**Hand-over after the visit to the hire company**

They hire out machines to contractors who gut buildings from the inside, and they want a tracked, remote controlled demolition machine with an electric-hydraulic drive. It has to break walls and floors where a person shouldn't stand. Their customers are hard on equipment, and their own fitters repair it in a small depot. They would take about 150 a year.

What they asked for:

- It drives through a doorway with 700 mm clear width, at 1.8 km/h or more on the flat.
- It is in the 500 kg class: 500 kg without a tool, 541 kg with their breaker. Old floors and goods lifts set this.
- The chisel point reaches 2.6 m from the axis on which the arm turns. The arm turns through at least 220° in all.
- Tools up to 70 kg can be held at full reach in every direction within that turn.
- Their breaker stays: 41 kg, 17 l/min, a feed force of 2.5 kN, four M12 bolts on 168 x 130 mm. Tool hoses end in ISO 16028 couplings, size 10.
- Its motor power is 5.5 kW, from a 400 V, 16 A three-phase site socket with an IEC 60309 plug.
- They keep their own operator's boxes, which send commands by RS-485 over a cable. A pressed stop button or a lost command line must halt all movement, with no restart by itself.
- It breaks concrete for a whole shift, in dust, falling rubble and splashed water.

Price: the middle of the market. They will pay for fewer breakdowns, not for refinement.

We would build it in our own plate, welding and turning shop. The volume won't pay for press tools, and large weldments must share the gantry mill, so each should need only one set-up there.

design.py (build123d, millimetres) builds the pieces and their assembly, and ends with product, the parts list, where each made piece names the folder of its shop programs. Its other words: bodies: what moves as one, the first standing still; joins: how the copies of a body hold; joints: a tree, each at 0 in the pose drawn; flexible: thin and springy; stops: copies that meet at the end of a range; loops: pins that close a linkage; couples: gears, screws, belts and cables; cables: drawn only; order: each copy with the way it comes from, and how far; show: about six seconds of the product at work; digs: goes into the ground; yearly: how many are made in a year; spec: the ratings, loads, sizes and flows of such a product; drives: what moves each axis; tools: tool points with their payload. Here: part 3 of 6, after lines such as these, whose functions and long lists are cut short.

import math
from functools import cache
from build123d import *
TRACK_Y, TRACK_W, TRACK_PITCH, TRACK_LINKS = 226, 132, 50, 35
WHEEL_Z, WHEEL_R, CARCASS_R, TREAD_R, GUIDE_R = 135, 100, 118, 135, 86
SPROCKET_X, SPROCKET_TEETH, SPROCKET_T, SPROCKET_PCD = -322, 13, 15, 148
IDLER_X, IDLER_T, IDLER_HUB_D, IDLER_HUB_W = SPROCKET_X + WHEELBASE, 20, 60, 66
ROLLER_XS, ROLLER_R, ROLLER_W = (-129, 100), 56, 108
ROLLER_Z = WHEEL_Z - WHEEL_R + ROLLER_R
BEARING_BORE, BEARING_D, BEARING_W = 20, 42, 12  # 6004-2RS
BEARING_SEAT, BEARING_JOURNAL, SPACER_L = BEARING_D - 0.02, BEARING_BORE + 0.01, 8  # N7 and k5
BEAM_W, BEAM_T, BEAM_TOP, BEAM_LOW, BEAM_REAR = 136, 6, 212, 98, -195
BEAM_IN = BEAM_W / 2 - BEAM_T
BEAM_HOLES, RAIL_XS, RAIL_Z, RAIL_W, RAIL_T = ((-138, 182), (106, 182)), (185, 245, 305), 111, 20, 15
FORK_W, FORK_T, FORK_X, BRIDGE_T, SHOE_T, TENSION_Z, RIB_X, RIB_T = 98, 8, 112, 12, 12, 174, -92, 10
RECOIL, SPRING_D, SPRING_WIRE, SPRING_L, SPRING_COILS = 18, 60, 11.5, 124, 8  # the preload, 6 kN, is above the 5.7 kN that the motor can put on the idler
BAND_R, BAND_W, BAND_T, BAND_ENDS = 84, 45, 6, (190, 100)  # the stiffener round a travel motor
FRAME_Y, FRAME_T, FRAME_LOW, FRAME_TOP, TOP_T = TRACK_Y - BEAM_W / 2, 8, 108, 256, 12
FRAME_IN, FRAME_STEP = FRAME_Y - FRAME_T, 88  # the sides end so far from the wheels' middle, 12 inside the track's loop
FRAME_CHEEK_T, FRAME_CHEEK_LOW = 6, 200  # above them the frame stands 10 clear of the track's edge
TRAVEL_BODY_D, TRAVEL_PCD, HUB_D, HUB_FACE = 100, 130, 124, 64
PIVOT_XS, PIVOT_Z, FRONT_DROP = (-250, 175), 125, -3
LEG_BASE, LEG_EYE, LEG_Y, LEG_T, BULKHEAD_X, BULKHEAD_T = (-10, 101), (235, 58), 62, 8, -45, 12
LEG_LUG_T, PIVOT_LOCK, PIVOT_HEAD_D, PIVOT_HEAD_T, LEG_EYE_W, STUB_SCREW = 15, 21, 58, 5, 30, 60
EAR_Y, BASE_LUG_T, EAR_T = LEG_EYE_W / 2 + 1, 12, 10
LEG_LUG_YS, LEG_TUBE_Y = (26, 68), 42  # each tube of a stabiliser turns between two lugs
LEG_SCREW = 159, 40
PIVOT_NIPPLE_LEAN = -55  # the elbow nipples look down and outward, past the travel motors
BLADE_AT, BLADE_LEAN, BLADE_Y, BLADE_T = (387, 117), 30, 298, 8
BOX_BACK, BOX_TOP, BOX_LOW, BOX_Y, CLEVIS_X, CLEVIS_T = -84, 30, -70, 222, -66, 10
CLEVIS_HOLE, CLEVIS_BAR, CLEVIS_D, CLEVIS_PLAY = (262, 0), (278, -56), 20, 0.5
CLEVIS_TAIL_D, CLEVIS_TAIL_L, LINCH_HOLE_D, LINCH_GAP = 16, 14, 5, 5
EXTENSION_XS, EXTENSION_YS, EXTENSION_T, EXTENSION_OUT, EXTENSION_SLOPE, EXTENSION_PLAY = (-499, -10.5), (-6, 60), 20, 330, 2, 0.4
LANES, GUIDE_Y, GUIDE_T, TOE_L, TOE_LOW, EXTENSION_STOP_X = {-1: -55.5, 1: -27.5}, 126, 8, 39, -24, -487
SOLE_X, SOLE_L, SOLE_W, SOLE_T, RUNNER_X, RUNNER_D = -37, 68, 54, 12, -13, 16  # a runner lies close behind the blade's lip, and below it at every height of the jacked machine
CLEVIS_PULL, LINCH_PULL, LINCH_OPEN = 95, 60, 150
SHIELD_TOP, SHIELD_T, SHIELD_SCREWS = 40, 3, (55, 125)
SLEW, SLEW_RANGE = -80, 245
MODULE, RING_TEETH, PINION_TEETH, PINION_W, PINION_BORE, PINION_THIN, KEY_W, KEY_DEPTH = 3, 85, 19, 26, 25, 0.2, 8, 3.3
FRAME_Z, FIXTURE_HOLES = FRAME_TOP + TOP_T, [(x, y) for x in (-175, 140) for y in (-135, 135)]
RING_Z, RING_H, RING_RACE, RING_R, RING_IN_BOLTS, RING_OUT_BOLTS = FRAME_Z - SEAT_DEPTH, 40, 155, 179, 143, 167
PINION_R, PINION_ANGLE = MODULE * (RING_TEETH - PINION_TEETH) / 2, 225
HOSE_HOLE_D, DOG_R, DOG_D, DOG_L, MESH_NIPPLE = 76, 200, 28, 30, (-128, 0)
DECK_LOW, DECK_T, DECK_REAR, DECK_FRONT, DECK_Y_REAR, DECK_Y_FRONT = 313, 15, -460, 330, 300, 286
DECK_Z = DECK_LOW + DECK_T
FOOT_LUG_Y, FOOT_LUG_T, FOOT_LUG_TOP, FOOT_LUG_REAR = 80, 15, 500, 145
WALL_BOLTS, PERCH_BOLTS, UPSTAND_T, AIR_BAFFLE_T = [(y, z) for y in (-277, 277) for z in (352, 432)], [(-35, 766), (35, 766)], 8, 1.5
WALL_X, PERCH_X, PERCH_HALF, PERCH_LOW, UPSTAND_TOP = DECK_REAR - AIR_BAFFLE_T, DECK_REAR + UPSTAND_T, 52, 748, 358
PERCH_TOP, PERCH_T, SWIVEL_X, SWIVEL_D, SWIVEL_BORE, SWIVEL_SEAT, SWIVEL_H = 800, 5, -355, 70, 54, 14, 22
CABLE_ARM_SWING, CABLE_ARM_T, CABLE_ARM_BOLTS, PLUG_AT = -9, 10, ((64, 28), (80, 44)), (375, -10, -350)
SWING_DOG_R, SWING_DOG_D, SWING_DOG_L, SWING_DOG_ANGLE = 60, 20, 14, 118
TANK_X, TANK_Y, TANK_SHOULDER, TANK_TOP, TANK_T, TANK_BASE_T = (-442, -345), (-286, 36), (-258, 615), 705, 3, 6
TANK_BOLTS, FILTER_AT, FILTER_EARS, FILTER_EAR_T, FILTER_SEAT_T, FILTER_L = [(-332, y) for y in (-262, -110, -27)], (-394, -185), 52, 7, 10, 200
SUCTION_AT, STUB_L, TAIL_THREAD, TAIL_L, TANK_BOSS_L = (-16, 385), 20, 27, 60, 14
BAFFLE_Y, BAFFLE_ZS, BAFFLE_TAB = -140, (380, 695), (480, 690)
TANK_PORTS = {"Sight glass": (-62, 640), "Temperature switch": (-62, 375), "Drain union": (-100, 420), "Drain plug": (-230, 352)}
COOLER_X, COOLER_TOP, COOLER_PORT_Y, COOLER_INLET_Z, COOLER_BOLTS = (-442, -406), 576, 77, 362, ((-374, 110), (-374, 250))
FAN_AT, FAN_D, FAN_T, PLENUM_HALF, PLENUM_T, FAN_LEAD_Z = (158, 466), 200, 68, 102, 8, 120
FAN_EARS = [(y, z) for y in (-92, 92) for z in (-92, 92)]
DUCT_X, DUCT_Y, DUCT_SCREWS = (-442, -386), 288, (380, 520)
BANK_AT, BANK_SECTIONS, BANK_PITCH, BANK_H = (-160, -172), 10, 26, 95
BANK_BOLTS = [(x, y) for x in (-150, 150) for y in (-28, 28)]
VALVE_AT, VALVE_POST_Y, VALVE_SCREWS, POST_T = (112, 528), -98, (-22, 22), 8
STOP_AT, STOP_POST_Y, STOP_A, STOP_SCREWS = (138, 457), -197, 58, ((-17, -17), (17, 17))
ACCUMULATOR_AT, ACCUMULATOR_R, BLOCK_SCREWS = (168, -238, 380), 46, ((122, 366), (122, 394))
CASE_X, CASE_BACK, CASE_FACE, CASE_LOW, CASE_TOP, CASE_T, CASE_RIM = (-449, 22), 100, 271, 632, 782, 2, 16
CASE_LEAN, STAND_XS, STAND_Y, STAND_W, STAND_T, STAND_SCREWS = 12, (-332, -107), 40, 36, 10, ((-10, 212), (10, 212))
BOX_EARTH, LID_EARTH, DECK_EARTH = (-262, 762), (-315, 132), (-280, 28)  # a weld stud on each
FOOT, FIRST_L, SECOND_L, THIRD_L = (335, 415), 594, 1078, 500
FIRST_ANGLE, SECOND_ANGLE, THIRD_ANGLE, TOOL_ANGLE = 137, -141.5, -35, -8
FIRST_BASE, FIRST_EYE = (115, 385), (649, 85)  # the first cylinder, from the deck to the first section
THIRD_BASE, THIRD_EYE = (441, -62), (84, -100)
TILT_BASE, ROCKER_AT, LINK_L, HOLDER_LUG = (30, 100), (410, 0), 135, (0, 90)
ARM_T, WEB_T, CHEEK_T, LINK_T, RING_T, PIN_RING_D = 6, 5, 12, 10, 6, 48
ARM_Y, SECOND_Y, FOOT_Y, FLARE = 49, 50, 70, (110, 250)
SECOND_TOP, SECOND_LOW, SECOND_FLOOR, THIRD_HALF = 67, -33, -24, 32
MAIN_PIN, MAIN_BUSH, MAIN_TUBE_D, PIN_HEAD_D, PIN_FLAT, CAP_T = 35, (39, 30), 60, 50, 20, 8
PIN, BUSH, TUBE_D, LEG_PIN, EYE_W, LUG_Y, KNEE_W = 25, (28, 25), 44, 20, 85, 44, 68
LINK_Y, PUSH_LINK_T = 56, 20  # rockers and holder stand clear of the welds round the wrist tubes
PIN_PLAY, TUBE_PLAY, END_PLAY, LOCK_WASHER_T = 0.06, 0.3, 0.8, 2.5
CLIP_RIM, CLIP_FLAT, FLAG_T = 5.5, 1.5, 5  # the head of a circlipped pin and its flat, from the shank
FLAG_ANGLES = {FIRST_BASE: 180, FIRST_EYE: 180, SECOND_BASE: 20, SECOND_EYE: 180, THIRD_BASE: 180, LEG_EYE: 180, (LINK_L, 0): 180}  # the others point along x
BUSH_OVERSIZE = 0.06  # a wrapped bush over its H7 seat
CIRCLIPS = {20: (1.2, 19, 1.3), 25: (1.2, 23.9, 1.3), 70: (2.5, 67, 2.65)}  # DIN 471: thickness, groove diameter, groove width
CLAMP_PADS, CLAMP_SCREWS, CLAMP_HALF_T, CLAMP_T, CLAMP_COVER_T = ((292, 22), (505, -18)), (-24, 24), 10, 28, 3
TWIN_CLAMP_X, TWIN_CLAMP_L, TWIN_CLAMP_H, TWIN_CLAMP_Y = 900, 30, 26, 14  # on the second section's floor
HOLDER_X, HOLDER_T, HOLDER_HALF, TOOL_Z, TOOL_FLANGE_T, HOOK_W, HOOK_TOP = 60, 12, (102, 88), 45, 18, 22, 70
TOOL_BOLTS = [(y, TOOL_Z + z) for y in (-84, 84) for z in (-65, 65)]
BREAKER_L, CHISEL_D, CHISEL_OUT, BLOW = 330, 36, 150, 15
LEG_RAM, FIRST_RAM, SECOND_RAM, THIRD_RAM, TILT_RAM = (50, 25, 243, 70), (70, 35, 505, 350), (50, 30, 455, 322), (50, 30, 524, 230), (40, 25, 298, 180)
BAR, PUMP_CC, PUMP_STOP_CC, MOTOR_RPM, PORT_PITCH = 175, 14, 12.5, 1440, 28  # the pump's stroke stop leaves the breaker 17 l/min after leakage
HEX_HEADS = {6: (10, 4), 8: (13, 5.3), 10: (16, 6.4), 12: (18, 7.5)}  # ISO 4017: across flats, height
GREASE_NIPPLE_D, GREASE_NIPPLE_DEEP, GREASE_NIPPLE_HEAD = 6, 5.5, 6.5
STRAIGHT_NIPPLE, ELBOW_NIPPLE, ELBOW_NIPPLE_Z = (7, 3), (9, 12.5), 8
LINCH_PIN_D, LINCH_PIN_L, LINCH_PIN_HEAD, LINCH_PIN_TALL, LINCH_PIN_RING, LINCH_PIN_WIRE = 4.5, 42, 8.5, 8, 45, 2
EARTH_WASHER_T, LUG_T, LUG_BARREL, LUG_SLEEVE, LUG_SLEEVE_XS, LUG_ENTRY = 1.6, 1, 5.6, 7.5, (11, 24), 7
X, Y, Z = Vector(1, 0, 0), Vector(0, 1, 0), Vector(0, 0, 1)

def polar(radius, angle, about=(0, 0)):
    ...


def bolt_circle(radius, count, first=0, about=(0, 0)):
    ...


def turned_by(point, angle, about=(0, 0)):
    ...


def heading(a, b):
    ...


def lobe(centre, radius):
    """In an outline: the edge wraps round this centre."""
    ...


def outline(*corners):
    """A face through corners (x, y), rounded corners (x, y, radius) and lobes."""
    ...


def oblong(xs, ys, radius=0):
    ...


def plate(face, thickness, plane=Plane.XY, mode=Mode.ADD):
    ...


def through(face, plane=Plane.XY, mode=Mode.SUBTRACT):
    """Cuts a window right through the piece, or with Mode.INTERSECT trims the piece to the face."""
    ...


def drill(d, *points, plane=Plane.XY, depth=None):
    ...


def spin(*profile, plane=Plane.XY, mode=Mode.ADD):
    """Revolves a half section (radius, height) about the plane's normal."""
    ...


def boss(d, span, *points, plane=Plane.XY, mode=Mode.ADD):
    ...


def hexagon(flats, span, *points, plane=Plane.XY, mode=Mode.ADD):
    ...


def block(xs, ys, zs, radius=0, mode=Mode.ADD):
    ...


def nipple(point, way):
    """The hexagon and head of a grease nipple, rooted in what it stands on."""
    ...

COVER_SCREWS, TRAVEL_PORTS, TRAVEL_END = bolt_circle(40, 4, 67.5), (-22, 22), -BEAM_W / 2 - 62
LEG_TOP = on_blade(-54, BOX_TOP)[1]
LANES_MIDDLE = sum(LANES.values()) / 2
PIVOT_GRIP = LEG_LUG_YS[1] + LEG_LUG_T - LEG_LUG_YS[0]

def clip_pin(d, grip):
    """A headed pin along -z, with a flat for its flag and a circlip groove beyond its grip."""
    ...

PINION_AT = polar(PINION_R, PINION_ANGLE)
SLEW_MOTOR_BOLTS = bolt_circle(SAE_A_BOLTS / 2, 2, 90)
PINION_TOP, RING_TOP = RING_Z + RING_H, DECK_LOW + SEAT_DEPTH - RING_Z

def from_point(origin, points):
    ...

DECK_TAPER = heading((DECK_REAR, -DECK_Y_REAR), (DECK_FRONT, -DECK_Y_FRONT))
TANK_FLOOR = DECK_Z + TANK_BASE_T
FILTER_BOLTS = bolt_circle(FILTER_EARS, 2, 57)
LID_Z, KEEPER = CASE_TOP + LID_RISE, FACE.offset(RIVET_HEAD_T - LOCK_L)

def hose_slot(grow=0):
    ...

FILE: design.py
@cache
def make_twin_clamp():
    with BuildPart() as clamp:  # holds the tilt cylinder's hoses, so that only their loop over the third pivot moves
        block((-TWIN_CLAMP_L / 2, TWIN_CLAMP_L / 2), (-26, 26), (0, TWIN_CLAMP_H), 3)
        drill(14, *[(hand * TWIN_CLAMP_Y, TWIN_CLAMP_H / 2) for hand in (-1, 1)], plane=Plane.YZ)
        drill(6.6, (0, 0))
    return clamp.part


@cache
def make_slot_trim():
    with BuildPart() as trim:  # lines the hose slot in a side plate that lies from z = 0 down
        for grow, low, high in ((2.5, 0, 1.5), (0, -ARM_T, 0), (0.8, -ARM_T - 1.5, -ARM_T)):
            plate(hose_slot(grow), high - low, Plane.XY.offset(low))
        through(hose_slot(-1.5))
    return trim.part


@cache
def make_clamp_half():
    with BuildPart() as clamp:
        block((-14, 14), (-58, 34), (0, CLAMP_HALF_T), 3)
        drill(14, *[(y, CLAMP_HALF_T) for y in (-42, -9.5, 9.5)], plane=Plane.YZ)
        drill(6.6, *[(0, y) for y in CLAMP_SCREWS])
    return clamp.part


@cache
def make_bulkhead_union():
    with BuildPart() as union:
        spin((0, -56), (7.2, -56), (7.2, -16), (8, -16), (8, 0), (7, 0), (7, 26), (9.5, 26), (9.5, 54, 1), (0, 54))
        hexagon(21, (0, 7))
        hexagon(19, (11, 23))
    return union.part


@cache
def make_tool_coupling():
    with BuildPart() as coupling:
        spin((0, -58), (7.2, -58), (7.2, -16), (8, -16), (8, 0), (11, 0), (11, 30), (14, 30, 1), (14, 58, 1), (11, 58), (11, 72, 2), (0, 72))
        hexagon(24, (0, 8))
        hexagon(26, (12, 26))
    return coupling.part


def main_pin(grip):
    """A pin along -z whose head has a flat for the lock tab; a screwed cap closes the far end."""
    shank, head, end = (MAIN_PIN - PIN_PLAY) / 2, PIN_HEAD_D / 2, -grip - END_PLAY
    with BuildPart() as pin:
        spin((0, end), (shank - 1, end), (shank, end + 1), (shank, 0), (head, 0), (head, RING_T), (head - 1, RING_T + 1), (0, RING_T + 1))
        through(oblong((PIN_FLAT, head + 1), (-head, head)))
        drill(12, (0, 0), plane=Plane.XY.offset(end), depth=26)
    return pin.part


@cache
def make_foot_pin():
    return main_pin(2 * (FOOT_LUG_Y + FOOT_LUG_T))


@cache
def make_joint_pin():
    return main_pin(2 * (SECOND_Y + CHEEK_T))


@cache
def make_pin_cap():
    with BuildPart() as cap:
        spin((6.75, 0), (PIN_HEAD_D / 2, 0), (PIN_HEAD_D / 2, CAP_T - 4), (PIN_HEAD_D / 2 - 6, CAP_T), (6.75, CAP_T))
    return cap.part


@cache
def make_cylinder_pin():
    return clip_pin(PIN, 2 * (SECOND_Y + RING_T))


@cache
def make_narrow_pin():
    return clip_pin(PIN, 2 * (ARM_Y + RING_T))


@cache
def make_rib_pin():
    return clip_pin(PIN, 2 * FOOT_Y)


@cache
def make_link_pin():
    return clip_pin(PIN, 2 * (LINK_Y + LINK_T))


# Third arm section, tilt links, holder and breaker

@cache
def make_third_arm_side():
    with BuildPart() as side:
        plate(outline(lobe((0, 0), 40), lobe(THIRD_EYE, 28), (200, -THIRD_HALF - 3, 120), lobe((THIRD_L, 0), THIRD_HALF + 3), (175, THIRD_HALF + 3, 120), lobe(TILT_BASE, 28)), ARM_T)
        drill(MAIN_TUBE_D + TUBE_PLAY, (0, 0))
        drill(TUBE_D + TUBE_PLAY, ROCKER_AT, (THIRD_L, 0))
        drill(PIN, THIRD_EYE, TILT_BASE)
    return side.part


@cache
def make_third_arm_web():
    with BuildPart() as web:
        plate(oblong((40, THIRD_L - 20), (ARM_T - ARM_Y, ARM_Y - ARM_T)), WEB_T)
        drill(24, ROCKER_AT)  # for the grease gun
    return web.part


@cache
def make_tilt_link():
    with BuildPart() as link:  # the rocker: its pins stand still in it
        plate(outline(lobe((0, 0), 25), lobe((LINK_L, 0), 25)), LINK_T)
        drill(PIN, (0, 0), (LINK_L, 0))
    return link.part


@cache
def make_push_link():
    with BuildPart() as link:
        plate(outline(lobe((0, 0), 25), lobe((LINK_L, 0), 25)), PUSH_LINK_T)
        drill(BUSH[0], (0, 0), (LINK_L, 0))
        for x in (0, LINK_L):
            drill(GREASE_NIPPLE_D, (x, PUSH_LINK_T / 2), plane=Plane.XZ.offset(-25), depth=20)
    return link.part


@cache
def make_link_bridge():
    with BuildPart() as bridge:
        boss(30, (0, KNEE_W + 2))
    return bridge.part


@cache
def make_holder_side():
    mouth, seat = HOLDER_X + HOLDER_T + TOOL_FLANGE_T + 0.5, TOOL_Z - HOLDER_HALF[1]
    tip, heel = mouth + HOOK_W, seat - HOOK_W
    with BuildPart() as side:  # the tool's flange drops into the two hooks, which carry it while its bolts are out
        plate(outline(lobe((0, 0), 30), (HOLDER_X - 12, heel, 20), (tip, heel, 16), (tip, HOOK_TOP, 8), (mouth + 7, HOOK_TOP, 3), (mouth, HOOK_TOP - 20), (mouth, seat),
                      (HOLDER_X, seat), (HOLDER_X, TOOL_Z + 82), lobe(HOLDER_LUG, 27)), LINK_T)
        drill(PIN, (0, 0), HOLDER_LUG)
    return side.part


@cache
def make_holder_plate():
    half, high = HOLDER_HALF
    with BuildPart() as base:
        plate(oblong((-half, half), (TOOL_Z - high, TOOL_Z + high), 14), HOLDER_T)
        drill(13.5, *TOOL_BOLTS)
    return base.part

@cache
def make_breaker_body():
    (half, high), wide = HOLDER_HALF, 2 * LINK_Y - 1
    with BuildPart() as body:
        block((-half, half), (-high, high), (0, TOOL_FLANGE_T), 14)
        for z, width, depth in ((TOOL_FLANGE_T, wide, 160), (170, wide, 160), (270, 88, 96), (BREAKER_L - 20, 84, 88)):
            with BuildSketch(Plane.XY.offset(z)):
                RectangleRounded(width, depth, 18)
        loft(ruled=True)
        boss(70, (BREAKER_L - 20, BREAKER_L))
        hexagon(24, (80, 96), (-30, -70), (30, -70), plane=Plane((0, 0, 0), X, Y))  # oil ports, G 1/2
        hexagon(22, (-62, 62), (-35, 60), (35, 60), (-35, 140), (35, 140), plane=Plane.YZ)  # tie bolts
        boss(20, (-50, 50), (26, 280), plane=Plane.YZ)  # chisel retainer
        drill(12, *from_point((0, -TOOL_Z), TOOL_BOLTS), depth=TOOL_FLANGE_T)
        boss(CHISEL_D + 0.2, (BREAKER_L - 110, BREAKER_L), mode=Mode.SUBTRACT)
        boss(CHISEL_D + 10.2, (BREAKER_L - 110, BREAKER_L - 90 + BLOW), mode=Mode.SUBTRACT)
        block((-20, 20), (CHISEL_D / 2 + 0.7, 30), (BREAKER_L - 110, BREAKER_L - 90 + BLOW))  # keeps the chisel from turning
    return body.part


@cache
def make_breaker_chisel():
    tail, tip, radius = BREAKER_L - 110 + BLOW, BREAKER_L + CHISEL_OUT, CHISEL_D / 2
    with BuildPart() as chisel:
        spin((0, tail), (radius + 5, tail), (radius + 5, tail + 20), (radius, tail + 20), (radius, tip - 60), (2, tip), (0, tip))
        through(oblong((-20, 20), (radius + 0.5, 30)))
    return chisel.part


# Cylinders: the base pin lies along y through the origin, and the rod points to +x

VALVE_HALF = 24


def ram_valve(ram, side):
    """The span along the barrel, and the plane, of a cylinder's load-holding valve."""
    return (100, 150) if ram == LEG_RAM else (42, 92), Plane((0, 0, 0), X, side).offset(ram[0] / 2 + 5)


def barrel(ram, pin, width, side, grease, pads=()):
    (bore, rod, closed, stroke), eye = ram, pin / 2 + 9.5
    tube, front, (span, top) = bore / 2 + 5, min(closed - eye - 8, eye + 63 + stroke), ram_valve(ram, side)
    far = front - 27
    with BuildPart() as case:
        spin((0, eye + 4), (tube, eye + 4, 3), (tube, front - 16), (tube + 1.5, front - 16), (tube + 1.5, front, 2), (rod / 2 + 0.05, front),
             (rod / 2 + 0.05, eye + 38 + stroke), (bore / 2, eye + 38 + stroke), (bore / 2, eye + 14), (0, eye + 14), plane=Plane.YZ)
        boss(2 * eye, (-width / 2, width / 2), plane=Plane.XZ)
        block((0, eye + 5), (-14, 14), (3 - eye, eye - 3))
        nipple(grease * eye, grease)
        plate(oblong(span, (-VALVE_HALF, VALVE_HALF), 3), 19, top.offset(-4))
        if ram != LEG_RAM:  # the pipe to the other end; the stabilisers' short barrels are ported inside
            boss(8, sorted((sum(span) / 2, far)), (0, 0), plane=Plane(top.origin + top.z_dir * 3, top.y_dir, X))
            plate(oblong((far - 7, far + 7), (-7, 7), 2), 11, top.offset(-2))
        for x in pads:
            boss(16, (tube - 3, SHIELD_TOP - SHIELD_T), (x, 0))
            drill(6, (x, 0), plane=Plane.XY.offset(SHIELD_TOP - SHIELD_T), depth=10)
        drill(pin + 0.1, (0, 0), plane=Plane.XZ)
    return case.part


def piston_rod(ram, pin, width, grease):
    (bore, rod, closed, _), eye = ram, pin / 2 + 9.5
    with BuildPart() as piston:
        spin((0, eye + 14), (bore / 2 - 0.05, eye + 14), (bore / 2 - 0.05, eye + 38), (rod / 2, eye + 38), (rod / 2, closed), (0, closed), plane=Plane.YZ)
        boss(2 * eye, (-width / 2, width / 2), (closed, 0), plane=Plane.XZ)
        nipple(closed * X + grease * eye, grease)
        drill(pin + 0.1, (closed, 0), plane=Plane.XZ)
    return piston.part


@cache
def make_leg_barrel():
    return barrel(LEG_RAM, LEG_PIN, LEG_EYE_W, Y, -Z, SHIELD_SCREWS)


@cache
def make_leg_rod():
    return piston_rod(LEG_RAM, LEG_PIN, LEG_EYE_W, Z)


@cache
def make_first_barrel():
    return barrel(FIRST_RAM, PIN, EYE_W, Z, Z)


@cache
def make_first_rod():
    return piston_rod(FIRST_RAM, PIN, EYE_W, Z)


@cache
def make_second_barrel():
    return barrel(SECOND_RAM, PIN, EYE_W, -Z, -Z)


@cache
def make_second_rod():
    return piston_rod(SECOND_RAM, PIN, EYE_W, -Z)


@cache
def make_third_barrel():
    return barrel(THIRD_RAM, PIN, EYE_W, -Z, -Z)


@cache
def make_third_rod():
    return piston_rod(THIRD_RAM, PIN, EYE_W, -Z)


@cache
def make_tilt_barrel():
    return barrel(TILT_RAM, PIN, EYE_W, Z, Z)


@cache
def make_tilt_rod():
    return piston_rod(TILT_RAM, PIN, KNEE_W, Z)


# Standard parts

@cache
def hex_bolt(d, length):
    flats, height = HEX_HEADS[d]
    with BuildPart() as bolt:
        hexagon(flats, (0, height))
        spin((0, 0), (flats, 0), (flats, 0.1), (flats / 2, height), (0, height), mode=Mode.INTERSECT)
        spin((0, -length), (d / 2 - 0.6, -length), (d / 2, 0.6 - length), (d / 2, 0), (0, 0))
    return bolt.part


@cache
def cap_screw(d, length):
    head = {4: 7, 6: 10, 8: 13, 10: 16}[d]
    with BuildPart() as screw:
        spin((0, -length), (d / 2 - 0.5, -length), (d / 2, 0.5 - length), (d / 2, 0), (head / 2, 0), (head / 2, d, d / 10), (0, d))
        hexagon(0.8 * d, (0.45 * d, d), mode=Mode.SUBTRACT)
    return screw.part


@cache
def pan_screw(d, length):
    head, height = {3: (5.6, 2.4), 4: (8, 3.1)}[d]
    with BuildPart() as screw:
        spin((0, -length), (d / 2 - 0.4, -length), (d / 2, 0.4 - length), (d / 2, 0), (head / 2, 0), (head / 2, height, 0.55 * height), (0, height))
        for xs, ys in (((-d / 2, d / 2), (-0.4, 0.4)), ((-0.4, 0.4), (-d / 2, d / 2))):
            block(xs, ys, (height / 2, height), mode=Mode.SUBTRACT)
    return screw.part


@cache
def nut(d, flats, height):
    with BuildPart() as hexagonal:
        hexagon(flats, (0, height))
        drill(d, (0, 0))
    return hexagonal.part


@cache
def lock_nut(d, flats, height, overall):
    with BuildPart() as locking:
        hexagon(flats, (0, height))
        spin((0, height), (flats / 2 - 0.5, height), (0.4 * flats, overall), (0, overall))  # collar with its nylon ring
        drill(d, (0, 0))
    return locking.part


@cache
def ring(bore, d, length):
    with BuildPart() as plain:
        spin((bore / 2, 0), (d / 2, 0), (d / 2, length), (bore / 2, length))
    return plain.part


def bush(bore, seat, length):
    return ring(bore, seat + BUSH_OVERSIZE, length)


@cache
def circlip(d):
    thickness, groove, _ = CIRCLIPS[d]
    width = 2.2 + 0.065 * d
    ears = [polar(groove / 2 + width / 2 + 0.8, a) for a in (-280 / d, 280 / d)]
    with BuildPart() as clip:
        boss(groove + 2 * width, (0, thickness))
        boss(width + 2, (0, thickness), *ears)
        drill(groove, (0, 0))
        drill(2, *ears)
        through(oblong((0, d), (-0.6, 0.6)))
    return clip.part


@cache
def standoff(length):
    with BuildPart() as post:
        hexagon(5.5, (0, length))
        boss(3, (-5, 0))
        boss(3, (length - 8, length), mode=Mode.SUBTRACT)
    return post.part


@cache
def make_earth_stud():
    with BuildPart() as stud:
        spin((0, 0), (3.75, 0), (3.75, 1), (2.65, 1), (2.65, 2), (3, 2), (3, 15.4), (2.4, 16), (0, 16))
    return stud.part


@cache
def make_ring_terminal():
    start, axis = LUG_SLEEVE_XS[0], (0, LUG_BARREL / 2)
    with BuildPart() as lug:
        boss(12, (0, LUG_T))
        block((0, start + 1), (-2.4, 2.4), (0, LUG_T))
        boss(LUG_SLEEVE, LUG_SLEEVE_XS, axis, plane=Plane.YZ)
        drill(6.4, (0, 0))
        for d, depth in ((LUG_SLEEVE - 1, LUG_ENTRY), (LUG_BARREL - 2 * LUG_T, 11)):
            boss(d, (LUG_SLEEVE_XS[1] - depth, LUG_SLEEVE_XS[1]), axis, plane=Plane.YZ, mode=Mode.SUBTRACT)
    return lug.part


def grease_nipple(body, head):
    """The thread and hexagon stand along z; the head stands on its own plane."""
    (flats, height), bead = body, GREASE_NIPPLE_HEAD / 2
    with BuildPart() as fitting:
        spin((0, -GREASE_NIPPLE_DEEP), (GREASE_NIPPLE_D / 2 - 0.6, -GREASE_NIPPLE_DEEP), (GREASE_NIPPLE_D / 2, 0.6 - GREASE_NIPPLE_DEEP), (GREASE_NIPPLE_D / 2, 0), (0, 0))
        plate(outline(*bolt_circle(flats / math.sqrt(3), 6, 30)), height)
        spin((0, -1), (3, -1), (3, 0), (2.45, 1.4), (2.45, 2.8), (bead, 3.8), (bead, 4.9), (1.6, 7.5), (1, 7.5), (1, 7), (0, 7), plane=head)
        boss(2.5, (-GREASE_NIPPLE_DEEP, head.origin.Z), mode=Mode.SUBTRACT)
    return fitting.part


@cache
def make_grease_nipple():
    return grease_nipple(STRAIGHT_NIPPLE, Plane.XY.offset(STRAIGHT_NIPPLE[1]))


@cache
def make_elbow_nipple():
    return grease_nipple(ELBOW_NIPPLE, Plane((ELBOW_NIPPLE[0] / 2, 0, ELBOW_NIPPLE_Z), Y, X))


@cache
def make_linch_pin():
    shank, head = LINCH_PIN_D / 2, LINCH_PIN_HEAD / 2
    with BuildPart() as pin:
        spin((0, -LINCH_PIN_L), (shank / 2, -LINCH_PIN_L), (shank, 3 - LINCH_PIN_L), (shank, 0), (head, 0), (head, LINCH_PIN_TALL, 2), (0, LINCH_PIN_TALL))
        drill(LINCH_PIN_WIRE + 0.3, (0, LINCH_PIN_TALL / 2), plane=Plane.YZ)  # the ring's ends turn in this hole
    return pin.part


LINCH_RING_R, LINCH_RING_ENDS = (LINCH_PIN_RING - LINCH_PIN_WIRE) / 2, (LINCH_PIN_HEAD + LINCH_PIN_WIRE) / 2
LINCH_RING_DROP = LINCH_RING_R + math.sqrt(LINCH_RING_R ** 2 - LINCH_RING_ENDS ** 2)
LINCH_RING_LEAN = math.degrees(math.asin((LINCH_PIN_D + LINCH_PIN_WIRE + 0.1) / 2 / LINCH_RING_DROP))  # snapped shut, it rests on the pin's side


@cache
def make_linch_ring():
    with BuildPart() as hoop:
        with BuildLine(Plane.XZ) as wire:
            Line((0.5, 0), (LINCH_RING_ENDS, 0))
            ThreePointArc((LINCH_RING_ENDS, 0), (0, -LINCH_RING_DROP), (-LINCH_RING_ENDS, 0))
            Line((-LINCH_RING_ENDS, 0), (-0.5, 0))
            fillet([v for v in wire.vertices() if abs(v.X) > 1], 1.5 * LINCH_PIN_WIRE)
        with BuildSketch(Plane.YZ.offset(0.5)):
            Circle(LINCH_PIN_WIRE / 2)
        sweep(path=wire.wires()[0])
    return hoop.part


# Places

def at(point, up=Z, along=None):
    return (Plane(origin=point, x_dir=along, z_dir=up) if along is not None else Plane(origin=point, z_dir=up)).location


def side_on(y, point=(0, 0)):
    """For a plate drawn in the side view; it lies to the right of y."""
    return at((point[0], y, point[1]), -Y, X)


def beside(hand, inner, thickness, point=(0, 0)):
    """The same, with its inner face so far to the right (hand -1) or left (hand 1) of the middle."""
    return side_on(inner + thickness if hand > 0 else -inner, point)


def across(x):
    return Plane.YZ.offset(x).location


def pitched(point, angle):
    return Pos(point[0], 0, point[1]) * Rot(0, -angle, 0)


def turned_way(angle):
    return X.rotate(Axis.Y, -angle)


def pin_place(point, half):
    """The head of a circlipped pin, on the left; x points to its flag."""
    return at((point[0], half, point[1]), Y, turned_way(FLAG_ANGLES.get(point, 0)))


def swept(ram, base, eye, now):
    """The angles between which a cylinder's stroke turns its joint; eye(angle) is where its rod's pin lies."""
    ends = []
    for step in (-0.1, 0.1):
        angle = now
        while ram[2] <= math.dist(base, eye(angle + 2 * step)) <= ram[2] + ram[3]:
            angle += step
        ends.append(round(angle, 1))
    return ends


def knee(tool_angle):
    """Where rocker, push link and tilt cylinder meet, on the third section."""
    lug = turned_by(HOLDER_LUG, tool_angle, (THIRD_L, 0))
    return polar(LINK_L, heading(ROCKER_AT, lug) + math.degrees(math.acos(math.dist(ROCKER_AT, lug) / (2 * LINK_L))), ROCKER_AT)


def push_link_angle(tool_angle):
    return heading(knee(tool_angle), turned_by(HOLDER_LUG, tool_angle, (THIRD_L, 0)))


HANDS = {"right": -1, "left": 1}
DECK = Rot(0, 0, SLEW)
FIRST = DECK * pitched(FOOT, FIRST_ANGLE)
SECOND = FIRST * pitched((FIRST_L, 0), SECOND_ANGLE)
THIRD = SECOND * pitched((SECOND_L, 0), THIRD_ANGLE)
HOLDER = THIRD * pitched((THIRD_L, 0), TOOL_ANGLE)
FRAMES = {"frame": Location(), "deck": DECK, "first arm": FIRST, "second arm": SECOND, "third arm": THIRD, "holder": HOLDER,
          "rocker": THIRD * pitched(ROCKER_AT, heading(ROCKER_AT, knee(TOOL_ANGLE))), "push link": THIRD * pitched(knee(TOOL_ANGLE), push_link_angle(TOOL_ANGLE)),
          "cable arm": DECK * Pos(SWIVEL_X, 0, PERCH_TOP) * Rot(0, 0, 180 + CABLE_ARM_SWING)}
EARTH_POINTS = {"deck": at((*DECK_EARTH, DECK_Z), Z, X), "box": at((BOX_EARTH[0], CASE_BACK + CASE_T, BOX_EARTH[1]), Y, -Z), "lid": at((*LID_EARTH, LID_Z), -Z, -X)}
AT, RANGES, BODIES, JOINS, JOINTS, STOPS, LOOPS, COUPLES, DRIVES = {}, {}, {"frame": []}, [], [], [], [], [], []


def point_in(frame, point):
    return [round(v, 7) for v in (frame * Pos(*point)).position]


def way_in(frame, way):
    return [round(v, 10) for v in ((frame * Pos(*way)).position - frame.position).normalized()]


class Stage:
    """A stage of the assembly: it keeps each copy's place, body and joins, and the way it goes in. Places and ways are in the stage's frame."""

    def __init__(self, body, frame=None, steps=None):
        self.body, self.frame, self.steps = body, FRAMES[body] if frame is None else frame, [] if steps is None else steps

    def on(self, body, frame=None):
        """The same stage, going on with another body."""
        return Stage(body, frame, self.steps)

    def aside(self, body=None, place=Location()):
        """A unit that is built on the bench first."""
        return Stage(body or self.body, self.frame * place)

    def add_copy(self, piece, place, body=None):
        AT.setdefault(piece, []).append(self.frame * place)
        BODIES.setdefault(body or self.body, []).append(name := f"{piece}-{len(AT[piece])}")
        return name

    def step(self, names, way, travel, **more):
        self.steps.append({"put": names, **(more or {"from": way_in(self.frame, way), "travel": travel})})
        return names

    def put(self, piece, *places, way=Z, travel=120, body=None, **joins):
        names = [self.add_copy(piece, place, body) for place in places or [Location()]]
        JOINS.extend([name, other, kind] for kind, others in joins.items() for name in names for other in others)
        return self.step(names, way, travel)

    def unit(self, place, *parts, way=Z, travel=120):
        """A bought unit: its parts, as (piece, body) or (piece, body, own place), go in together."""
        return self.step([self.add_copy(piece, math.prod(own, start=place), body) for piece, body, *own in parts], way, travel)

    def screw(self, piece, way, *points, travel=45):
        return self.put(piece, *[at(p, way) for p in points], way=way, travel=travel)

    def screw_each(self, piece, way, *points, travel=45, then=()):
        """One at a time where room is tight; then are the moves that bring it clear."""
        for point in points:
            self.step([self.add_copy(piece, at(point, way))], way, travel, path=self.moves(way * travel, *then))

    def locked_bolts(self, piece, way, *points):
        self.screw("Lock washer M12", way, *points, travel=10)
        self.screw(piece, way, *[Vector(p) + way * LOCK_WASHER_T for p in points], travel=32)

    def moves(self, *moves):
        return [[round(v, 5) for v in Vector(way_in(self.frame, move)) * Vector(move).length] for move in moves]

    def fit(self, unit, name, way=Z, travel=200, **more):
        self.steps.append({"group": name, "steps": unit.steps})
        self.step(["@" + name], way, travel, **more)

    def earth_point(self, seat, place):
        """A stud that is welded on and masked from the paint, with one ring terminal under a lock nut."""
        stud = self.on(self.body, self.frame * place)
        stud.put("Earth stud", travel=20, weld=seat)
        for piece, z in (("Washer M8", 0), ("Ring terminal", EARTH_WASHER_T), ("Lock nut M6", EARTH_WASHER_T + LUG_T)):
            stud.put(piece, Pos(0, 0, z), travel=20)

    def flags(self, seat, half, *points, d=PIN):
        self.put("Pin flag", *[pin_place(p, half) * Pos(d / 2 + CLIP_FLAT + 0.4, 0, 0) for p in points], way=Y, travel=12, weld=seat)

    def pin(self, piece, point, half, d=PIN, body=None):
        """A headed pin from the left, and its circlip on the right."""
        pin = self.put(piece, pin_place(point, half), way=Y, travel=2 * half + 10, body=body)
        self.put(f"Circlip {d}", at((point[0], -half - END_PLAY - 0.05, point[1]), -Y), way=-Y, travel=12, body=body, snap=pin)

    def main_pin(self, piece, point, half, flat=X):
        self.put(piece, at((point[0], half, point[1]), Y, flat), way=Y, travel=2 * half + 5)
        self.put("Pin cap", at((point[0], -half - END_PLAY, point[1]), -Y), way=-Y, travel=20)
        self.locked_bolts("Bolt M12x25", -Y, (point[0], -half - END_PLAY - CAP_T, point[1]))

    def tube(self, piece, point, half, grease, sides):
        """A tube through both side plates, with the hole for its nipple at this angle."""
        return self.put(piece, side_on(half, point) * Rot(0, 0, grease), way=Y, travel=2 * half + 10, weld=sides), point, half, grease

    def bushes(self, piece, length, d, *tubes):
        for tube, point, half, grease in tubes:
            for hand in HANDS.values():
                self.put(piece, at((point[0], hand * (half - length), point[1]), hand * Y), way=hand * Y, travel=length + 5, press=tube)
            self.screw("Grease nipple", turned_way(grease), Vector(point[0], 0, point[1]) + turned_way(grease) * (d / 2), travel=30)

    def joint(self, name, moves, point, axis, span=None, kind="hinge", **more):
        JOINTS.append({"name": name, "type": kind, "on": self.body, "moves": moves, "at": point_in(self.frame, point), "axis": way_in(self.frame, axis),
                       **({"range": [round(v, 1) for v in span]} if span else {}), **more})

    def pitch_joint(self, name, moves, point, span):
        self.joint(name, moves, (point[0], 0, point[1]), -Y, span)

    def loop(self, a, b, point):
        LOOPS.append({"between": [a, b], "at": point_in(self.frame, (point[0], 0, point[1])), "axis": way_in(self.frame, Y)})

    def cylinder(self, name, kind, ram, base, eye, now, moved, speed, way, pulls=False, travel=120):
        """Puts in the cylinder that drives a joint; eye(angle) is where its rod's pin lies. The rating is its force on the shortest lever."""
        span = RANGES[name] = swept(ram, base, eye, now)
        angles = [span[0] + (span[1] - span[0]) * k / 50 for k in range(51)]
        lengths, swings = [math.dist(base, eye(a)) for a in angles], [heading(base, eye(a)) - heading(base, eye(now)) for a in angles]
        length, place = math.dist(base, eye(now)), pitched(base, heading(base, eye(now)))
        case, rod = name + " barrel", name + " rod"
        FRAMES[case] = FRAMES[rod] = self.frame * place
        copies = self.unit(place, (kind + " barrel", case), (kind + " rod", rod, Pos(length - ram[2], 0, 0)), way=way, travel=travel)
        self.pitch_joint(case, case, base, (min(swings) - 0.1, max(swings) + 0.1))
        Stage(case).joint(rod, rod, (length, 0, 0), X, (min(lengths) - length - 0.1, max(lengths) - length + 0.1), "slide")
        self.loop(rod, moved, eye(now))
        levers = [abs(b - a) / math.radians(angles[1] - angles[0]) / 1000 for a, b in zip(lengths, lengths[1:])]
        force = BAR / 10 * math.pi / 4 * (ram[0] ** 2 - pulls * ram[1] ** 2)
        DRIVES.append({"joint": name, "by": copies, "rated": round(force * min(levers), -1), "peak": round(force * max(levers), -1), "speed": speed, "brake": True})


def from_pose(span, angle):
    return span[0] - angle, span[1] - angle


# Order of assembly: weldments are painted before their bushes go in; screws without a lock washer or a second nut go in with threadlocker

def build_frame(shop):
    """The centre frame and the track beams, MAG welded. The pivot lugs are reamed in line on their bulkhead, before it goes in;
    the base lugs and stubs in the welded frame, through the holes in its cheeks."""
    floor = shop.put("Frame floor", Pos(0, 0, FRAME_LOW))
    walls, base_lugs, mounts = [], [], [Pos(x, 0, PIVOT_Z) * Rot(0, 0, turn) for x, turn in zip(PIVOT_XS, (180, 0))]
    for name, mount in zip(("rear", "front"), mounts):
        end = shop.aside(place=mount)
        wall = end.put("Frame bulkhead", Pos(0, 0, -PIVOT_Z) * across(BULKHEAD_X - BULKHEAD_T))
        end.put("Pivot lug", *[beside(hand, y, LEG_LUG_T) for y in LEG_LUG_YS for hand in HANDS.values()], way=X, weld=wall)
        base_lugs.append({hand: end.put("Base lug", beside(hand, EAR_Y, BASE_LUG_T), way=X, weld=wall) for hand in HANDS.values()})
        shop.fit(end, name + " bulkhead")
        JOINS.append([*wall, *floor, "weld"])
        walls += wall
    cheeks = {hand: shop.put("Frame cheek", beside(hand, FRAME_IN - FRAME_CHEEK_T, FRAME_CHEEK_T), way=hand * Y, weld=walls) for hand in HANDS.values()}
    sides = {hand: shop.put("Frame side", beside(hand, FRAME_IN, FRAME_T), way=hand * Y, weld=floor + walls + cheeks[hand]) for hand in HANDS.values()}
    for hand in HANDS.values():
        shop.put("Motor band", beside(hand, FRAME_IN - BAND_W, BAND_W, (SPROCKET_X, WHEEL_Z)), way=-X, weld=sides[hand] + walls[:1])
    for mount, lugs in zip(mounts, base_lugs):
        for hand in HANDS.values():
            stub = at((LEG_BASE[0], hand * (EAR_Y + BASE_LUG_T), LEG_BASE[1]), hand * Y, -hand * Z)
            shop.on("frame", mount).put("Cylinder stub", stub, weld=lugs[hand] + cheeks[hand if mount is mounts[1] else -hand])
    top = shop.put("Frame top", Pos(0, 0, FRAME_TOP), weld=walls + cheeks[-1] + cheeks[1])
    shop.put("Slew dog", Pos(-DOG_R, 0, FRAME_Z), weld=top)
    for side, hand in HANDS.items():
        beam = shop.aside(place=Pos(0, hand * TRACK_Y, 0))
        channel = beam.put("Track beam")
        beam.put("Beam rib", across(BEAM_REAR), across(RIB_X), way=-Z, weld=channel)
        beam.put("Recoil stop", across(FORK_X - RECOIL - RIB_T), at((FORK_X - RECOIL, 0, 0), -X, -Y), way=-Z, weld=channel)
        shop.fit(beam, side + " track beam", hand * Y)
        JOINS.append([*channel, *sides[hand], "weld"])
    return mounts


def fit_extension(beam, name, hand, clevis, box_end_plate, guide):
    """An extension leg slides in its lane between its toe and its stop screw. The clevis bar locks it, in front of its toe for travel or in its notch for work, and a linch pin locks the bar."""
    lane = at((LANES[hand] - hand * EXTENSION_T / 2, hand * CLEVIS_BAR[0], CLEVIS_BAR[1]), hand * X, hand * Y) * Rot(0, 0, -EXTENSION_SLOPE)
    leg, heel, across_lane = beam.aside(name + " leg", lane), EXTENSION_XS[1] - TOE_L, lambda x: EXTENSION_T / 2 + hand * (x - LANES[hand])
    toe = leg.put("Extension leg")
    sole = leg.put("Extension sole", at((heel, TOE_LOW, across_lane(SOLE_X)), -Y, X), way=-Y, weld=toe)
    leg.put("Sole runner", at((heel, TOE_LOW - SOLE_T - RUNNER_D / 2, across_lane(RUNNER_X)), X), way=-Y, weld=sole)
    slide = beam.on(beam.body, leg.frame)
    slide.fit(leg, leg.body, X, 10 - EXTENSION_XS[0])
    screw = beam.on(leg.body, leg.frame).screw("Cap screw M6x10", -Y, (EXTENSION_STOP_X, EXTENSION_YS[0], EXTENSION_T / 2), travel=40)

    bar = beam.on(name + " bar", beam.frame * at((CLEVIS_X, hand * CLEVIS_BAR[0], CLEVIS_BAR[1]), X, hand * Y))
    pin = bar.put("Clevis bar", travel=CLEVIS_PULL)
    linch, hoop = beam.on(name + " linch pin", bar.frame * at((CLEVIS_TAIL_D / 2, 0, -CLEVIS_T - LINCH_GAP), X, -Y)), name + " linch ring"
    hinge = 0, 0, LINCH_PIN_TALL / 2
    lock = linch.put("Linch pin", travel=LINCH_PULL)
    catch = [linch.add_copy("Linch ring", Pos(*hinge) * Rot(LINCH_RING_LEAN, 0, 0), hoop)]
    shut = {"at": point_in(linch.frame, hinge), "axis": way_in(linch.frame, X), "angle": LINCH_OPEN}  # the ring goes in open, and is snapped shut
    linch.step(catch, Z, 0, turn=shut, path=linch.moves(LINCH_PULL * Z))
    opened, unpinned = {hoop: LINCH_OPEN}, {hoop: LINCH_OPEN, linch.body: LINCH_PULL}
    beam.on(beam.body, bar.frame).joint(bar.body, bar.body, (0, 0, 0), Z, (0, CLEVIS_PULL), "slide", comes_out=True, holds_by=lock + clevis, after=unpinned)
    beam.on(bar.body, linch.frame).joint(linch.body, linch.body, (0, 0, 0), Z, (0, LINCH_PULL), "slide", comes_out=True, holds_by=catch + pin, after=opened)
    linch.joint(hoop, hoop, hinge, X, (0, LINCH_OPEN), holds_by=catch + lock)
    slide.joint(leg.body, leg.body, (0, 0, 0), X, (0, EXTENSION_OUT), "slide", holds_by=pin + toe, after={**unpinned, bar.body: CLEVIS_PULL})
    STOPS.extend({"joint": leg.body, "at": end, "between": pair} for end, pair in ((0, toe + box_end_plate), (EXTENSION_OUT, screw + guide)))


def build_stabiliser(shop, end, mount, drop):
    name = end + " stabiliser"
    mounted = shop.on("frame", mount)
    mounted.cylinder(name, "Leg", LEG_RAM, LEG_BASE, lambda a: turned_by(LEG_EYE, a), drop, name, 15, X)
    mounted.put("Leg base pin", at((LEG_BASE[0], 0, LEG_BASE[1]), Y), way=Y, travel=270)
    mounted.screw("Bolt M8x16", X, *[(LEG_BASE[0] + (LEG_PIN - PIN_PLAY) / 2 + 16, hand * (EAR_Y + BASE_LUG_T + STUB_SCREW), LEG_BASE[1]) for hand in HANDS.values()])
    barrel_on = shop.on(name + " barrel")
    barrel_on.put("Cylinder shield")
    barrel_on.screw("Bolt M6x12", Z, *[(x, 0, SHIELD_TOP) for x in SHIELD_SCREWS])

    leg = mounted.aside(name, Rot(0, -drop, 0))
    beam = leg.on(name, leg.frame * pitched(BLADE_AT, BLADE_LEAN))
    box = beam.put("Blade box")
    guide = beside(-1, GUIDE_Y, GUIDE_T)
    guides = dict(zip(HANDS.values(), beam.put("Extension guide", guide, Pos(2 * LANES_MIDDLE, 0, 0) * Rot(0, 0, 180) * guide, way=X, weld=box)))
    blade = beam.put("Blade", way=X, weld=box)
    caps, clevises = {}, {}
    for hand, piece in zip(HANDS.values(), ("Blade box end", "Blade box left end")):
        caps[hand] = beam.put(piece, beside(hand, BOX_Y, ARM_T), way=hand * Y, weld=box + blade)
        clevises[hand] = beam.put("Clevis plate", at((CLEVIS_X - CLEVIS_T * (hand > 0), 0, 0), hand * X, hand * Y), way=-X, weld=caps[hand])
    beam.put("Blade top bar", at((-BLADE_T - 7, -150, BOX_TOP + 7), Y), weld=box)
    if end == "rear":
        beam.put("Towing eye", side_on(FRAME_T / 2, (0, -14)), way=X, weld=blade)
    roof = leg.put("Leg roof", way=-X, weld=box)
    ears = {hand: leg.put("Leg ear", beside(hand, EAR_Y, EAR_T), way=turned_way(BLADE_LEAN + 135), weld=box + roof) for hand in HANDS.values()}
    sides = {hand: leg.put("Leg side", beside(hand, LEG_Y - LEG_T, LEG_T), way=hand * Y, weld=box + roof) for hand in HANDS.values()}
    both = sides[-1] + sides[1]
    leg.put("Leg top", Pos(0, 0, LEG_TOP - WEB_T), weld=both)
    leg.put("Leg floor", way=turned_way(-100), weld=both + box + roof)
    tubes = {hand: leg.put("Leg tube", at((0, hand * LEG_TUBE_Y, 0), hand * Y), way=hand * Y, travel=40, weld=sides[hand]) for hand in HANDS.values()}
    bosses = {hand: leg.put("Leg boss", at((LEG_EYE[0], hand * (EAR_Y + EAR_T), LEG_EYE[1]), hand * Y), way=hand * Y, travel=55, weld=sides[hand] + ears[hand]) for hand in HANDS.values()}
    leg.flags(bosses[1], LEG_Y + 3, LEG_EYE, d=LEG_PIN)
    for hand in HANDS.values():
        leg.put("Bush 25", at((0, hand * LEG_TUBE_Y, 0), hand * Y), way=hand * Y, travel=BUSH[1] + 5, press=tubes[hand])
        leg.screw("Bolt M8x10", hand * Y, (LEG_SCREW[0], hand * LEG_Y, LEG_SCREW[1]))
    mounted.fit(leg, name, turned_way(drop - 12), 300)

    outer = LEG_LUG_YS[1] + LEG_LUG_T
    for hand in HANDS.values():
        then = [Vector(PIVOT_XS[0] - SPROCKET_X, 0, WHEEL_Z - PIVOT_Z), 200 * hand * Y] * (end == "rear")  # through the travel motor's hole
        pin = mounted.add_copy("Pivot pin", at((0, hand * outer, 0), hand * Y, X))
        mounted.step([pin], Y, 0, path=mounted.moves((PIVOT_GRIP + 2) * hand * Y, *then))
        mounted.screw_each("Bolt M6x16", hand * Y, (-PIVOT_LOCK, hand * (outer + PIVOT_HEAD_T), 0), travel=20, then=then)
        elbow = mounted.add_copy("Elbow nipple", at((0, hand * (outer + PIVOT_HEAD_T), 0), hand * Y, turned_way(PIVOT_NIPPLE_LEAN)))
        mounted.step([elbow], Y, 0, path=mounted.moves(20 * hand * Y, *then))
    for side, hand in HANDS.items():
        fit_extension(shop.on(name, beam.frame), f"{end} {side}", hand, clevises[hand], caps[hand], [guides[hand]])
    shop.on(name, leg.frame).pin("Leg eye pin", LEG_EYE, LEG_Y + 3, LEG_PIN)
    mounted.pitch_joint(name, name, (0, 0), from_pose(RANGES[name], drop))


def fit_bearings(wheel, hub, width, axle_piece):
    """The axle, bearings and spacers of a roller or idler; z runs along the axle from its middle."""
    length = width + 2 * SPACER_L
    shaft = wheel.put(axle_piece, Pos(0, 0, -length / 2), body="frame", travel=length + 10)
    for hand in HANDS.values():
        inner, outer = wheel.unit(at((0, 0, hand * (width / 2 - BEARING_W)), hand * Z), ("Bearing inner ring", "frame"), ("Bearing outer ring", wheel.body), way=hand * Z, travel=35)
        JOINS.extend([[inner, *shaft, "press"], [outer, *hub, "press"]])
        wheel.put("Axle spacer", at((0, 0, hand * width / 2), hand * Z), body="frame", way=hand * Z, travel=15)


def build_running_gear(shop, side, hand):
    beam = shop.on("frame", Pos(0, hand * TRACK_Y, 0))
    wheels = {}
    name = side + " idler"
    fork, aim = beam.aside(), heading((0, TENSION_Z), (BEAM_W / 2, BEAM_HOLES[1][1]))
    bridge = fork.put("Fork bridge", across(FORK_X))
    for way in HANDS.values():
        cheek = fork.put("Fork side", beside(way, FORK_W / 2 - FORK_T, FORK_T), way=X, weld=bridge)
        fork.put("Fork shoe", beside(way, FORK_W / 2, SHOE_T), way=way * Y, weld=cheek)
    fork.put("Track adjuster", at((RIB_X + RIB_T, 0, TENSION_Z), X, (-hand * Z).rotate(Axis.X, hand * aim)), way=-X)  # a grease gun tightens the track from outside
    fork.screw("Bolt M10x25", X, (FORK_X + BRIDGE_T, 0, TENSION_Z))
    idler = fork.aside(name, side_on(0, (IDLER_X, WHEEL_Z)))
    hub = idler.put("Idler hub", Pos(0, 0, -IDLER_HUB_W / 2))
    wheels[name] = idler.put("Idler disc", Pos(0, 0, -IDLER_T / 2), weld=hub)
    fit_bearings(idler, hub, IDLER_HUB_W, "Idler axle")
    fork.fit(idler, name, X)
    for way in HANDS.values():
        fork.screw("Bolt M10x25", way * Y, (IDLER_X, way * FORK_W / 2, WHEEL_Z))
    beam.fit(fork, side + " idler fork", X, 420)
    beam.screw("Bolt M10x25", -X, (RIB_X, 0, TENSION_Z), travel=30)
    for way in HANDS.values():
        beam.put("Idler rail", Pos(0, way * (BEAM_IN - RAIL_W / 2), RAIL_Z - RAIL_T / 2), way=-Z, travel=40)
        beam.screw("Bolt M8x20", way * Y, *[(x, way * BEAM_W / 2, RAIL_Z) for x in RAIL_XS], travel=25)
    beam.joint(name, name, (IDLER_X, 0, WHEEL_Z), Y)

    for end, x in zip(("rear", "front"), ROLLER_XS):
        name = f"{side} {end} roller"
        roller = beam.aside(name, side_on(0, (x, ROLLER_Z)))
        wheels[name] = roller.put("Roller", Pos(0, 0, -ROLLER_W / 2))
        fit_bearings(roller, wheels[name], ROLLER_W, "Roller axle")
        beam.fit(roller, name, -Z, 90)
        for way in HANDS.values():
            beam.screw("Bolt M10x20", way * Y, (x, way * BEAM_W / 2, ROLLER_Z), travel=25)
        beam.joint(name, name, (x, 0, ROLLER_Z), Y)
    return wheels


def build_track(shop, side, hand, wheels):
    beam = shop.on("frame", Pos(0, hand * TRACK_Y, 0))
    drive, sprocket_body = shop.on("frame", at((SPROCKET_X, hand * TRACK_Y, WHEEL_Z), hand * Y, -hand * X)), side + " sprocket"
    motor = drive.unit(Location(), ("Travel motor case", "frame"), ("Travel motor hub", sprocket_body), ("Travel motor cover", sprocket_body))
    drive.on(sprocket_body, drive.frame).screw("Cap screw M6x10", Z, *[(*p, HUB_FACE - 0.5) for p in COVER_SCREWS])
    for x, y in bolt_circle(TRAVEL_PCD / 2, 6, 30):  # from inside the motor band; the two in front come round past the stabiliser's pivot
        then = [Vector(hand * 25, math.copysign(25, y))] * (hand * x < -1) + [-22 * Z, math.copysign(70, y) * Y]
        drive.screw_each("Bolt M8x20", -Z, (x, y, -BEAM_W / 2 - FRAME_T), travel=45, then=then)
    sprocket = drive.put("Sprocket", Pos(0, 0, -SPROCKET_T / 2), body=sprocket_body)
    drive.on(sprocket_body, drive.frame).screw("Cap screw M8x25", Z, *[(*p, SPROCKET_T / 2) for p in bolt_circle(SPROCKET_PCD / 2, 6)])
    beam.joint(side + " track", sprocket_body, (SPROCKET_X, 0, WHEEL_Z), Y)
    DRIVES.append({"joint": side + " track", "by": motor[:2], "rated": 280, "peak": 295, "speed": 323, "brake": True})

    # The track is hooked over the wound-back idler, and slid onto the hub with the sprocket in it
    track = beam.step([beam.add_copy("Rubber track", side_on(0, (SPROCKET_X, WHEEL_Z)))], Z, 0, in_place="wound")
    COUPLES.extend({"follows": name, "drive": side + " track", "between": wheel + sprocket, "belt": track[0]} for name, wheel in wheels.items())

def build_deck(shop):
    shop.put("Frame grommet", Pos(0, 0, FRAME_Z), travel=40, snap=["Frame top-1"])
    inner, _ = shop.unit(Pos(0, 0, RING_Z), ("Slew ring inner", "frame"), ("Slew ring outer", "deck", DECK))
    shop.screw("Cap screw M10x40", Z, *[(*p, RING_Z + RING_H - 10.5) for p in bolt_circle(RING_IN_BOLTS, 12, 15)], travel=55)

    weldment = Stage("deck")
    base = weldment.put("Deck plate", Pos(0, 0, DECK_LOW))
    touch = 2 * math.degrees(math.asin(DOG_D / 2 / DOG_R))
    weldment.put("Slew dog", *[Pos(*polar(DOG_R, hand * (180 - SLEW_RANGE / 2 - touch)), DECK_LOW - DOG_L) for hand in HANDS.values()], way=-Z, weld=base)
    for hand in HANDS.values():
        inner_lug = weldment.put("Cylinder lug", beside(hand, LUG_Y, CHEEK_T), weld=base)
        tie = weldment.put("Lug tie", Pos(0, LUG_Y + CHEEK_T if hand > 0 else -FOOT_LUG_Y, DECK_Z), weld=base + inner_lug)
        lug = weldment.put("Foot lug", beside(hand, FOOT_LUG_Y, FOOT_LUG_T), weld=base + tie)
        weldment.put("Lug flange", at((0, hand * FOOT_LUG_Y, FOOT_LUG_TOP + ARM_T * (hand < 0)), hand * Z, X), weld=lug)
        weldment.put("Deck rim", Pos(DECK_REAR + 1, hand * DECK_Y_REAR, DECK_Z) * Rot(0, 0, -hand * DECK_TAPER) * side_on(ARM_T * (hand < 0)), weld=base)
    weldment.put("Lock tab", beside(1, FOOT_LUG_Y + FOOT_LUG_T, RING_T, FOOT), way=Y, weld=lug)
    weldment.flags(inner_lug, LUG_Y + CHEEK_T, FIRST_BASE)
    upstand = weldment.put("Wall upstand", across(DECK_REAR), weld=base)
    stands = [weldment.put("Box stand", Pos(x, 0, 0), weld=base) for x in STAND_XS]
    for x, rib, stand in zip(STAND_XS, (STAND_W / 2, -STAND_W / 2 - POST_T), stands):
        weldment.put("Stand rib", across(x + rib), weld=base + stand)
    weldment.put("Wall web", side_on(STAND_Y + STAND_T), weld=base + upstand + stands[0])
    weldment.put("Valve post", side_on(VALVE_POST_Y), weld=base)
    weldment.put("Stop post", side_on(STOP_POST_Y), weld=base)
    weldment.put("Deck grommet", Pos(0, 0, DECK_Z), travel=40, snap=base)
    weldment.earth_point(base, EARTH_POINTS["deck"])
    weldment.screw("Grease nipple", Z, (*MESH_NIPPLE, DECK_Z))  # over the teeth of the slew ring
    deck = shop.on("deck")
    deck.fit(weldment, "deck")
    for x, y in bolt_circle(RING_OUT_BOLTS, 12, 15):
        under_stand = abs(x - STAND_XS[1]) < 30 and y > STAND_Y
        deck.screw_each("Bolt M10x30", Z, (x, y, DECK_Z), then=[60 * X] * under_stand)

    drive = deck.aside(place=Pos(*PINION_AT, DECK_Z) * Rot(0, 0, PINION_ANGLE))
    motor = drive.unit(Location(), ("Slew motor case", "deck"), ("Slew motor shaft", "slew pinion"))
    low, shaft = PINION_TOP - PINION_W - DECK_Z, drive.on("slew pinion", drive.frame)
    pinion = shaft.put("Slew pinion", Pos(0, 0, low), way=-Z, travel=40)
    shaft.screw("Shaft end washer", -Z, (0, 0, low))
    shaft.screw("Bolt M8x16", -Z, (0, 0, low - 3))
    deck.fit(drive, "slew drive")
    deck.on("deck", drive.frame).screw("Bolt M12x30", Z, *[(*p, 16) for p in SLEW_MOTOR_BOLTS])
    shop.joint("slew", "deck", (0, 0, RING_Z), Z, from_pose((-SLEW_RANGE / 2, SLEW_RANGE / 2), SLEW))
    deck.joint("slew pinion", "slew pinion", (*PINION_AT, PINION_TOP), Z)
    COUPLES.append({"follows": "slew pinion", "drive": "slew", "ratio": -RING_TEETH / PINION_TEETH, "between": [*pinion, inner]})
    DRIVES.append({"joint": "slew", "by": motor, "rated": 650, "peak": 720, "speed": 38, "brake": True})

    deck.put("Air baffle", across(WALL_X), way=-X)
    deck.put("Rear wall", at((WALL_X, 0, 0), -X, -Y), way=-X)
    deck.screw("Bolt M12x30", X, *[(PERCH_X, y, z) for y, z in WALL_BOLTS])
    perch = deck.aside()
    shelf = perch.put("Cable perch")
    post = perch.put("Swivel post", Pos(SWIVEL_X, 0, PERCH_TOP), weld=shelf)
    perch.put("Perch gusset", side_on(ARM_T / 2), way=-Z, weld=shelf)
    dogs = perch.put("Swing dog", *[Pos(*polar(SWING_DOG_R, 180 + hand * SWING_DOG_ANGLE, (SWIVEL_X, 0)), PERCH_TOP) for hand in HANDS.values()], weld=shelf)
    deck.fit(perch, "cable perch", X)
    deck.screw_each("Bolt M12x35", X, *[(PERCH_X + PERCH_T, y, z) for y, z in PERCH_BOLTS], then=[-30 * Z, -200 * Y])
    swing = Stage("cable arm")
    collar = swing.put("Swivel ring", Pos(0, 0, SWIVEL_SEAT))
    heel = swing.put("Swivel lug", side_on(CABLE_ARM_T / 2), way=X, weld=collar)
    jib = swing.aside()
    arm = jib.put("Cable arm", side_on(-CABLE_ARM_T / 2))
    jib.put("Cable arm drop", side_on(ARM_T - CABLE_ARM_T / 2), way=Y, weld=arm)
    swing.fit(jib, "cable jib", -Y, 60)
    swing.screw("Bolt M8x30", Y, *[(x, CABLE_ARM_T / 2, z) for x, z in CABLE_ARM_BOLTS])
    swing.screw("Lock nut M8", -Y, *[(x, -1.5 * CABLE_ARM_T, z) for x, z in CABLE_ARM_BOLTS])
    deck.fit(swing, "cable arm", travel=60)
    deck.on("cable arm").put("Mains plug", Pos(*PLUG_AT), way=-Z)  # it ends a long, limp trailing cable
    deck.put(f"Circlip {SWIVEL_D}", Pos(SWIVEL_X, 0, PERCH_TOP + SWIVEL_SEAT + SWIVEL_H + 0.35), travel=12, snap=post)
    reach = SWING_DOG_ANGLE - math.degrees(math.asin((SWING_DOG_D + CABLE_ARM_T) / 2 / SWING_DOG_R))
    span = from_pose((-reach, reach), CABLE_ARM_SWING)
    deck.joint("cable arm", "cable arm", (SWIVEL_X, 0, PERCH_TOP + SWIVEL_SEAT), Z, span, holds_by="load")  # the trailing cable swings it
    STOPS.extend({"joint": "cable arm", "at": round(end, 1), "between": [*heel, dog]} for end, dog in zip(span, dogs))


def build_hydraulics(deck):
    tank = deck.aside()
    base = tank.put("Tank base", Pos(0, 0, DECK_Z))
    back = tank.put("Tank back", across(TANK_X[0]), weld=base)
    shell = tank.put("Tank shell", way=X, weld=base + back)
    end = tank.put("Tank end", side_on(TANK_Y[1]), way=Y, weld=base + back + shell)
    baffle = tank.put("Tank baffle", side_on(BAFFLE_Y), way=X, weld=back)
    front = tank.put("Tank front", across(TANK_X[1] - TANK_T), way=X, weld=base + shell + end + baffle)
    tank.put("Filter seat", Pos(*FILTER_AT, TANK_TOP), weld=shell)
    tank.put("Suction stub", at((TANK_X[1], *SUCTION_AT), X), way=X, weld=front)
    tank.put("Tank boss", *[at((TANK_X[1], *p), X) for p in TANK_PORTS.values()], way=X, weld=front)
    for piece, port in TANK_PORTS.items():
        tank.screw(piece, X, (TANK_X[1] + TANK_BOSS_L, *port))
    tank.screw("Hose tail", X, (TANK_X[1] + STUB_L, *SUCTION_AT))
    seat = TANK_TOP + FILTER_SEAT_T
    tank.put("Return filter", Pos(*FILTER_AT, seat), travel=220)
    tank.screw("Bolt M8x16", Z, *[(*p, seat + FILTER_EAR_T) for p in from_point(FILTER_AT, FILTER_BOLTS)])
    deck.fit(tank, "tank", path=deck.moves(25 * Z, -360 * Y))
    deck.screw_each("Bolt M8x16", Z, *[(*p, TANK_FLOOR) for p in TANK_BOLTS], travel=20, then=[120 * X])

    cooler = deck.aside()
    cooler.put("Oil cooler")
    cooler.put("Cooler fan", at((COOLER_X[0], *FAN_AT), -X, -Y), way=-X)
    cooler.screw("Bolt M6x16", -X, *[(COOLER_X[0] - PLENUM_T, *p) for p in from_point(FAN_AT, FAN_EARS)])
    deck.fit(cooler, "oil cooler", path=deck.moves(75 * X, 20 * Z, 260 * Y))
    deck.screw("Bolt M8x16", Z, *[(*p, DECK_Z + 5) for p in COOLER_BOLTS])
    deck.put("Cooler duct", way=Z)
    deck.screw("Bolt M6x12", Y, *[(sum(COOLER_X) / 2, DUCT_Y, z) for z in DUCT_SCREWS])
    deck.put("Valve bank", Pos(*BANK_AT, DECK_Z))
    for x, y in BANK_BOLTS:
        deck.screw_each("Bolt M8x20", Z, (BANK_AT[0] + x, BANK_AT[1] + y, DECK_Z + 10), travel=21, then=[40 * X] * (x > 0))
    deck.put("Tool valve", at((VALVE_AT[0], VALVE_POST_Y - POST_T, VALVE_AT[1]), -Y, X))
    deck.screw("Bolt M8x20", Y, *[(VALVE_AT[0], VALVE_POST_Y, VALVE_AT[1] + dz) for dz in VALVE_SCREWS])
    deck.put("Accumulator block", way=-Y)
    deck.screw("Cap screw M8x60", -Y, *[(x, STOP_POST_Y - POST_T - 50, z) for x, z in BLOCK_SCREWS], travel=65)
    deck.screw("Accumulator", X, ACCUMULATOR_AT)
    stop = deck.on("deck", DECK * at((STOP_AT[0], STOP_POST_Y - POST_T, STOP_AT[1]), -Y, X))
    stop.put("Stop base")
    stop.screw("Pan screw M4x8", Z, *[(*p, 2.5) for p in STOP_SCREWS])
    stop.unit(Location(), ("Stop lid", "deck"), ("Stop head", "deck"))
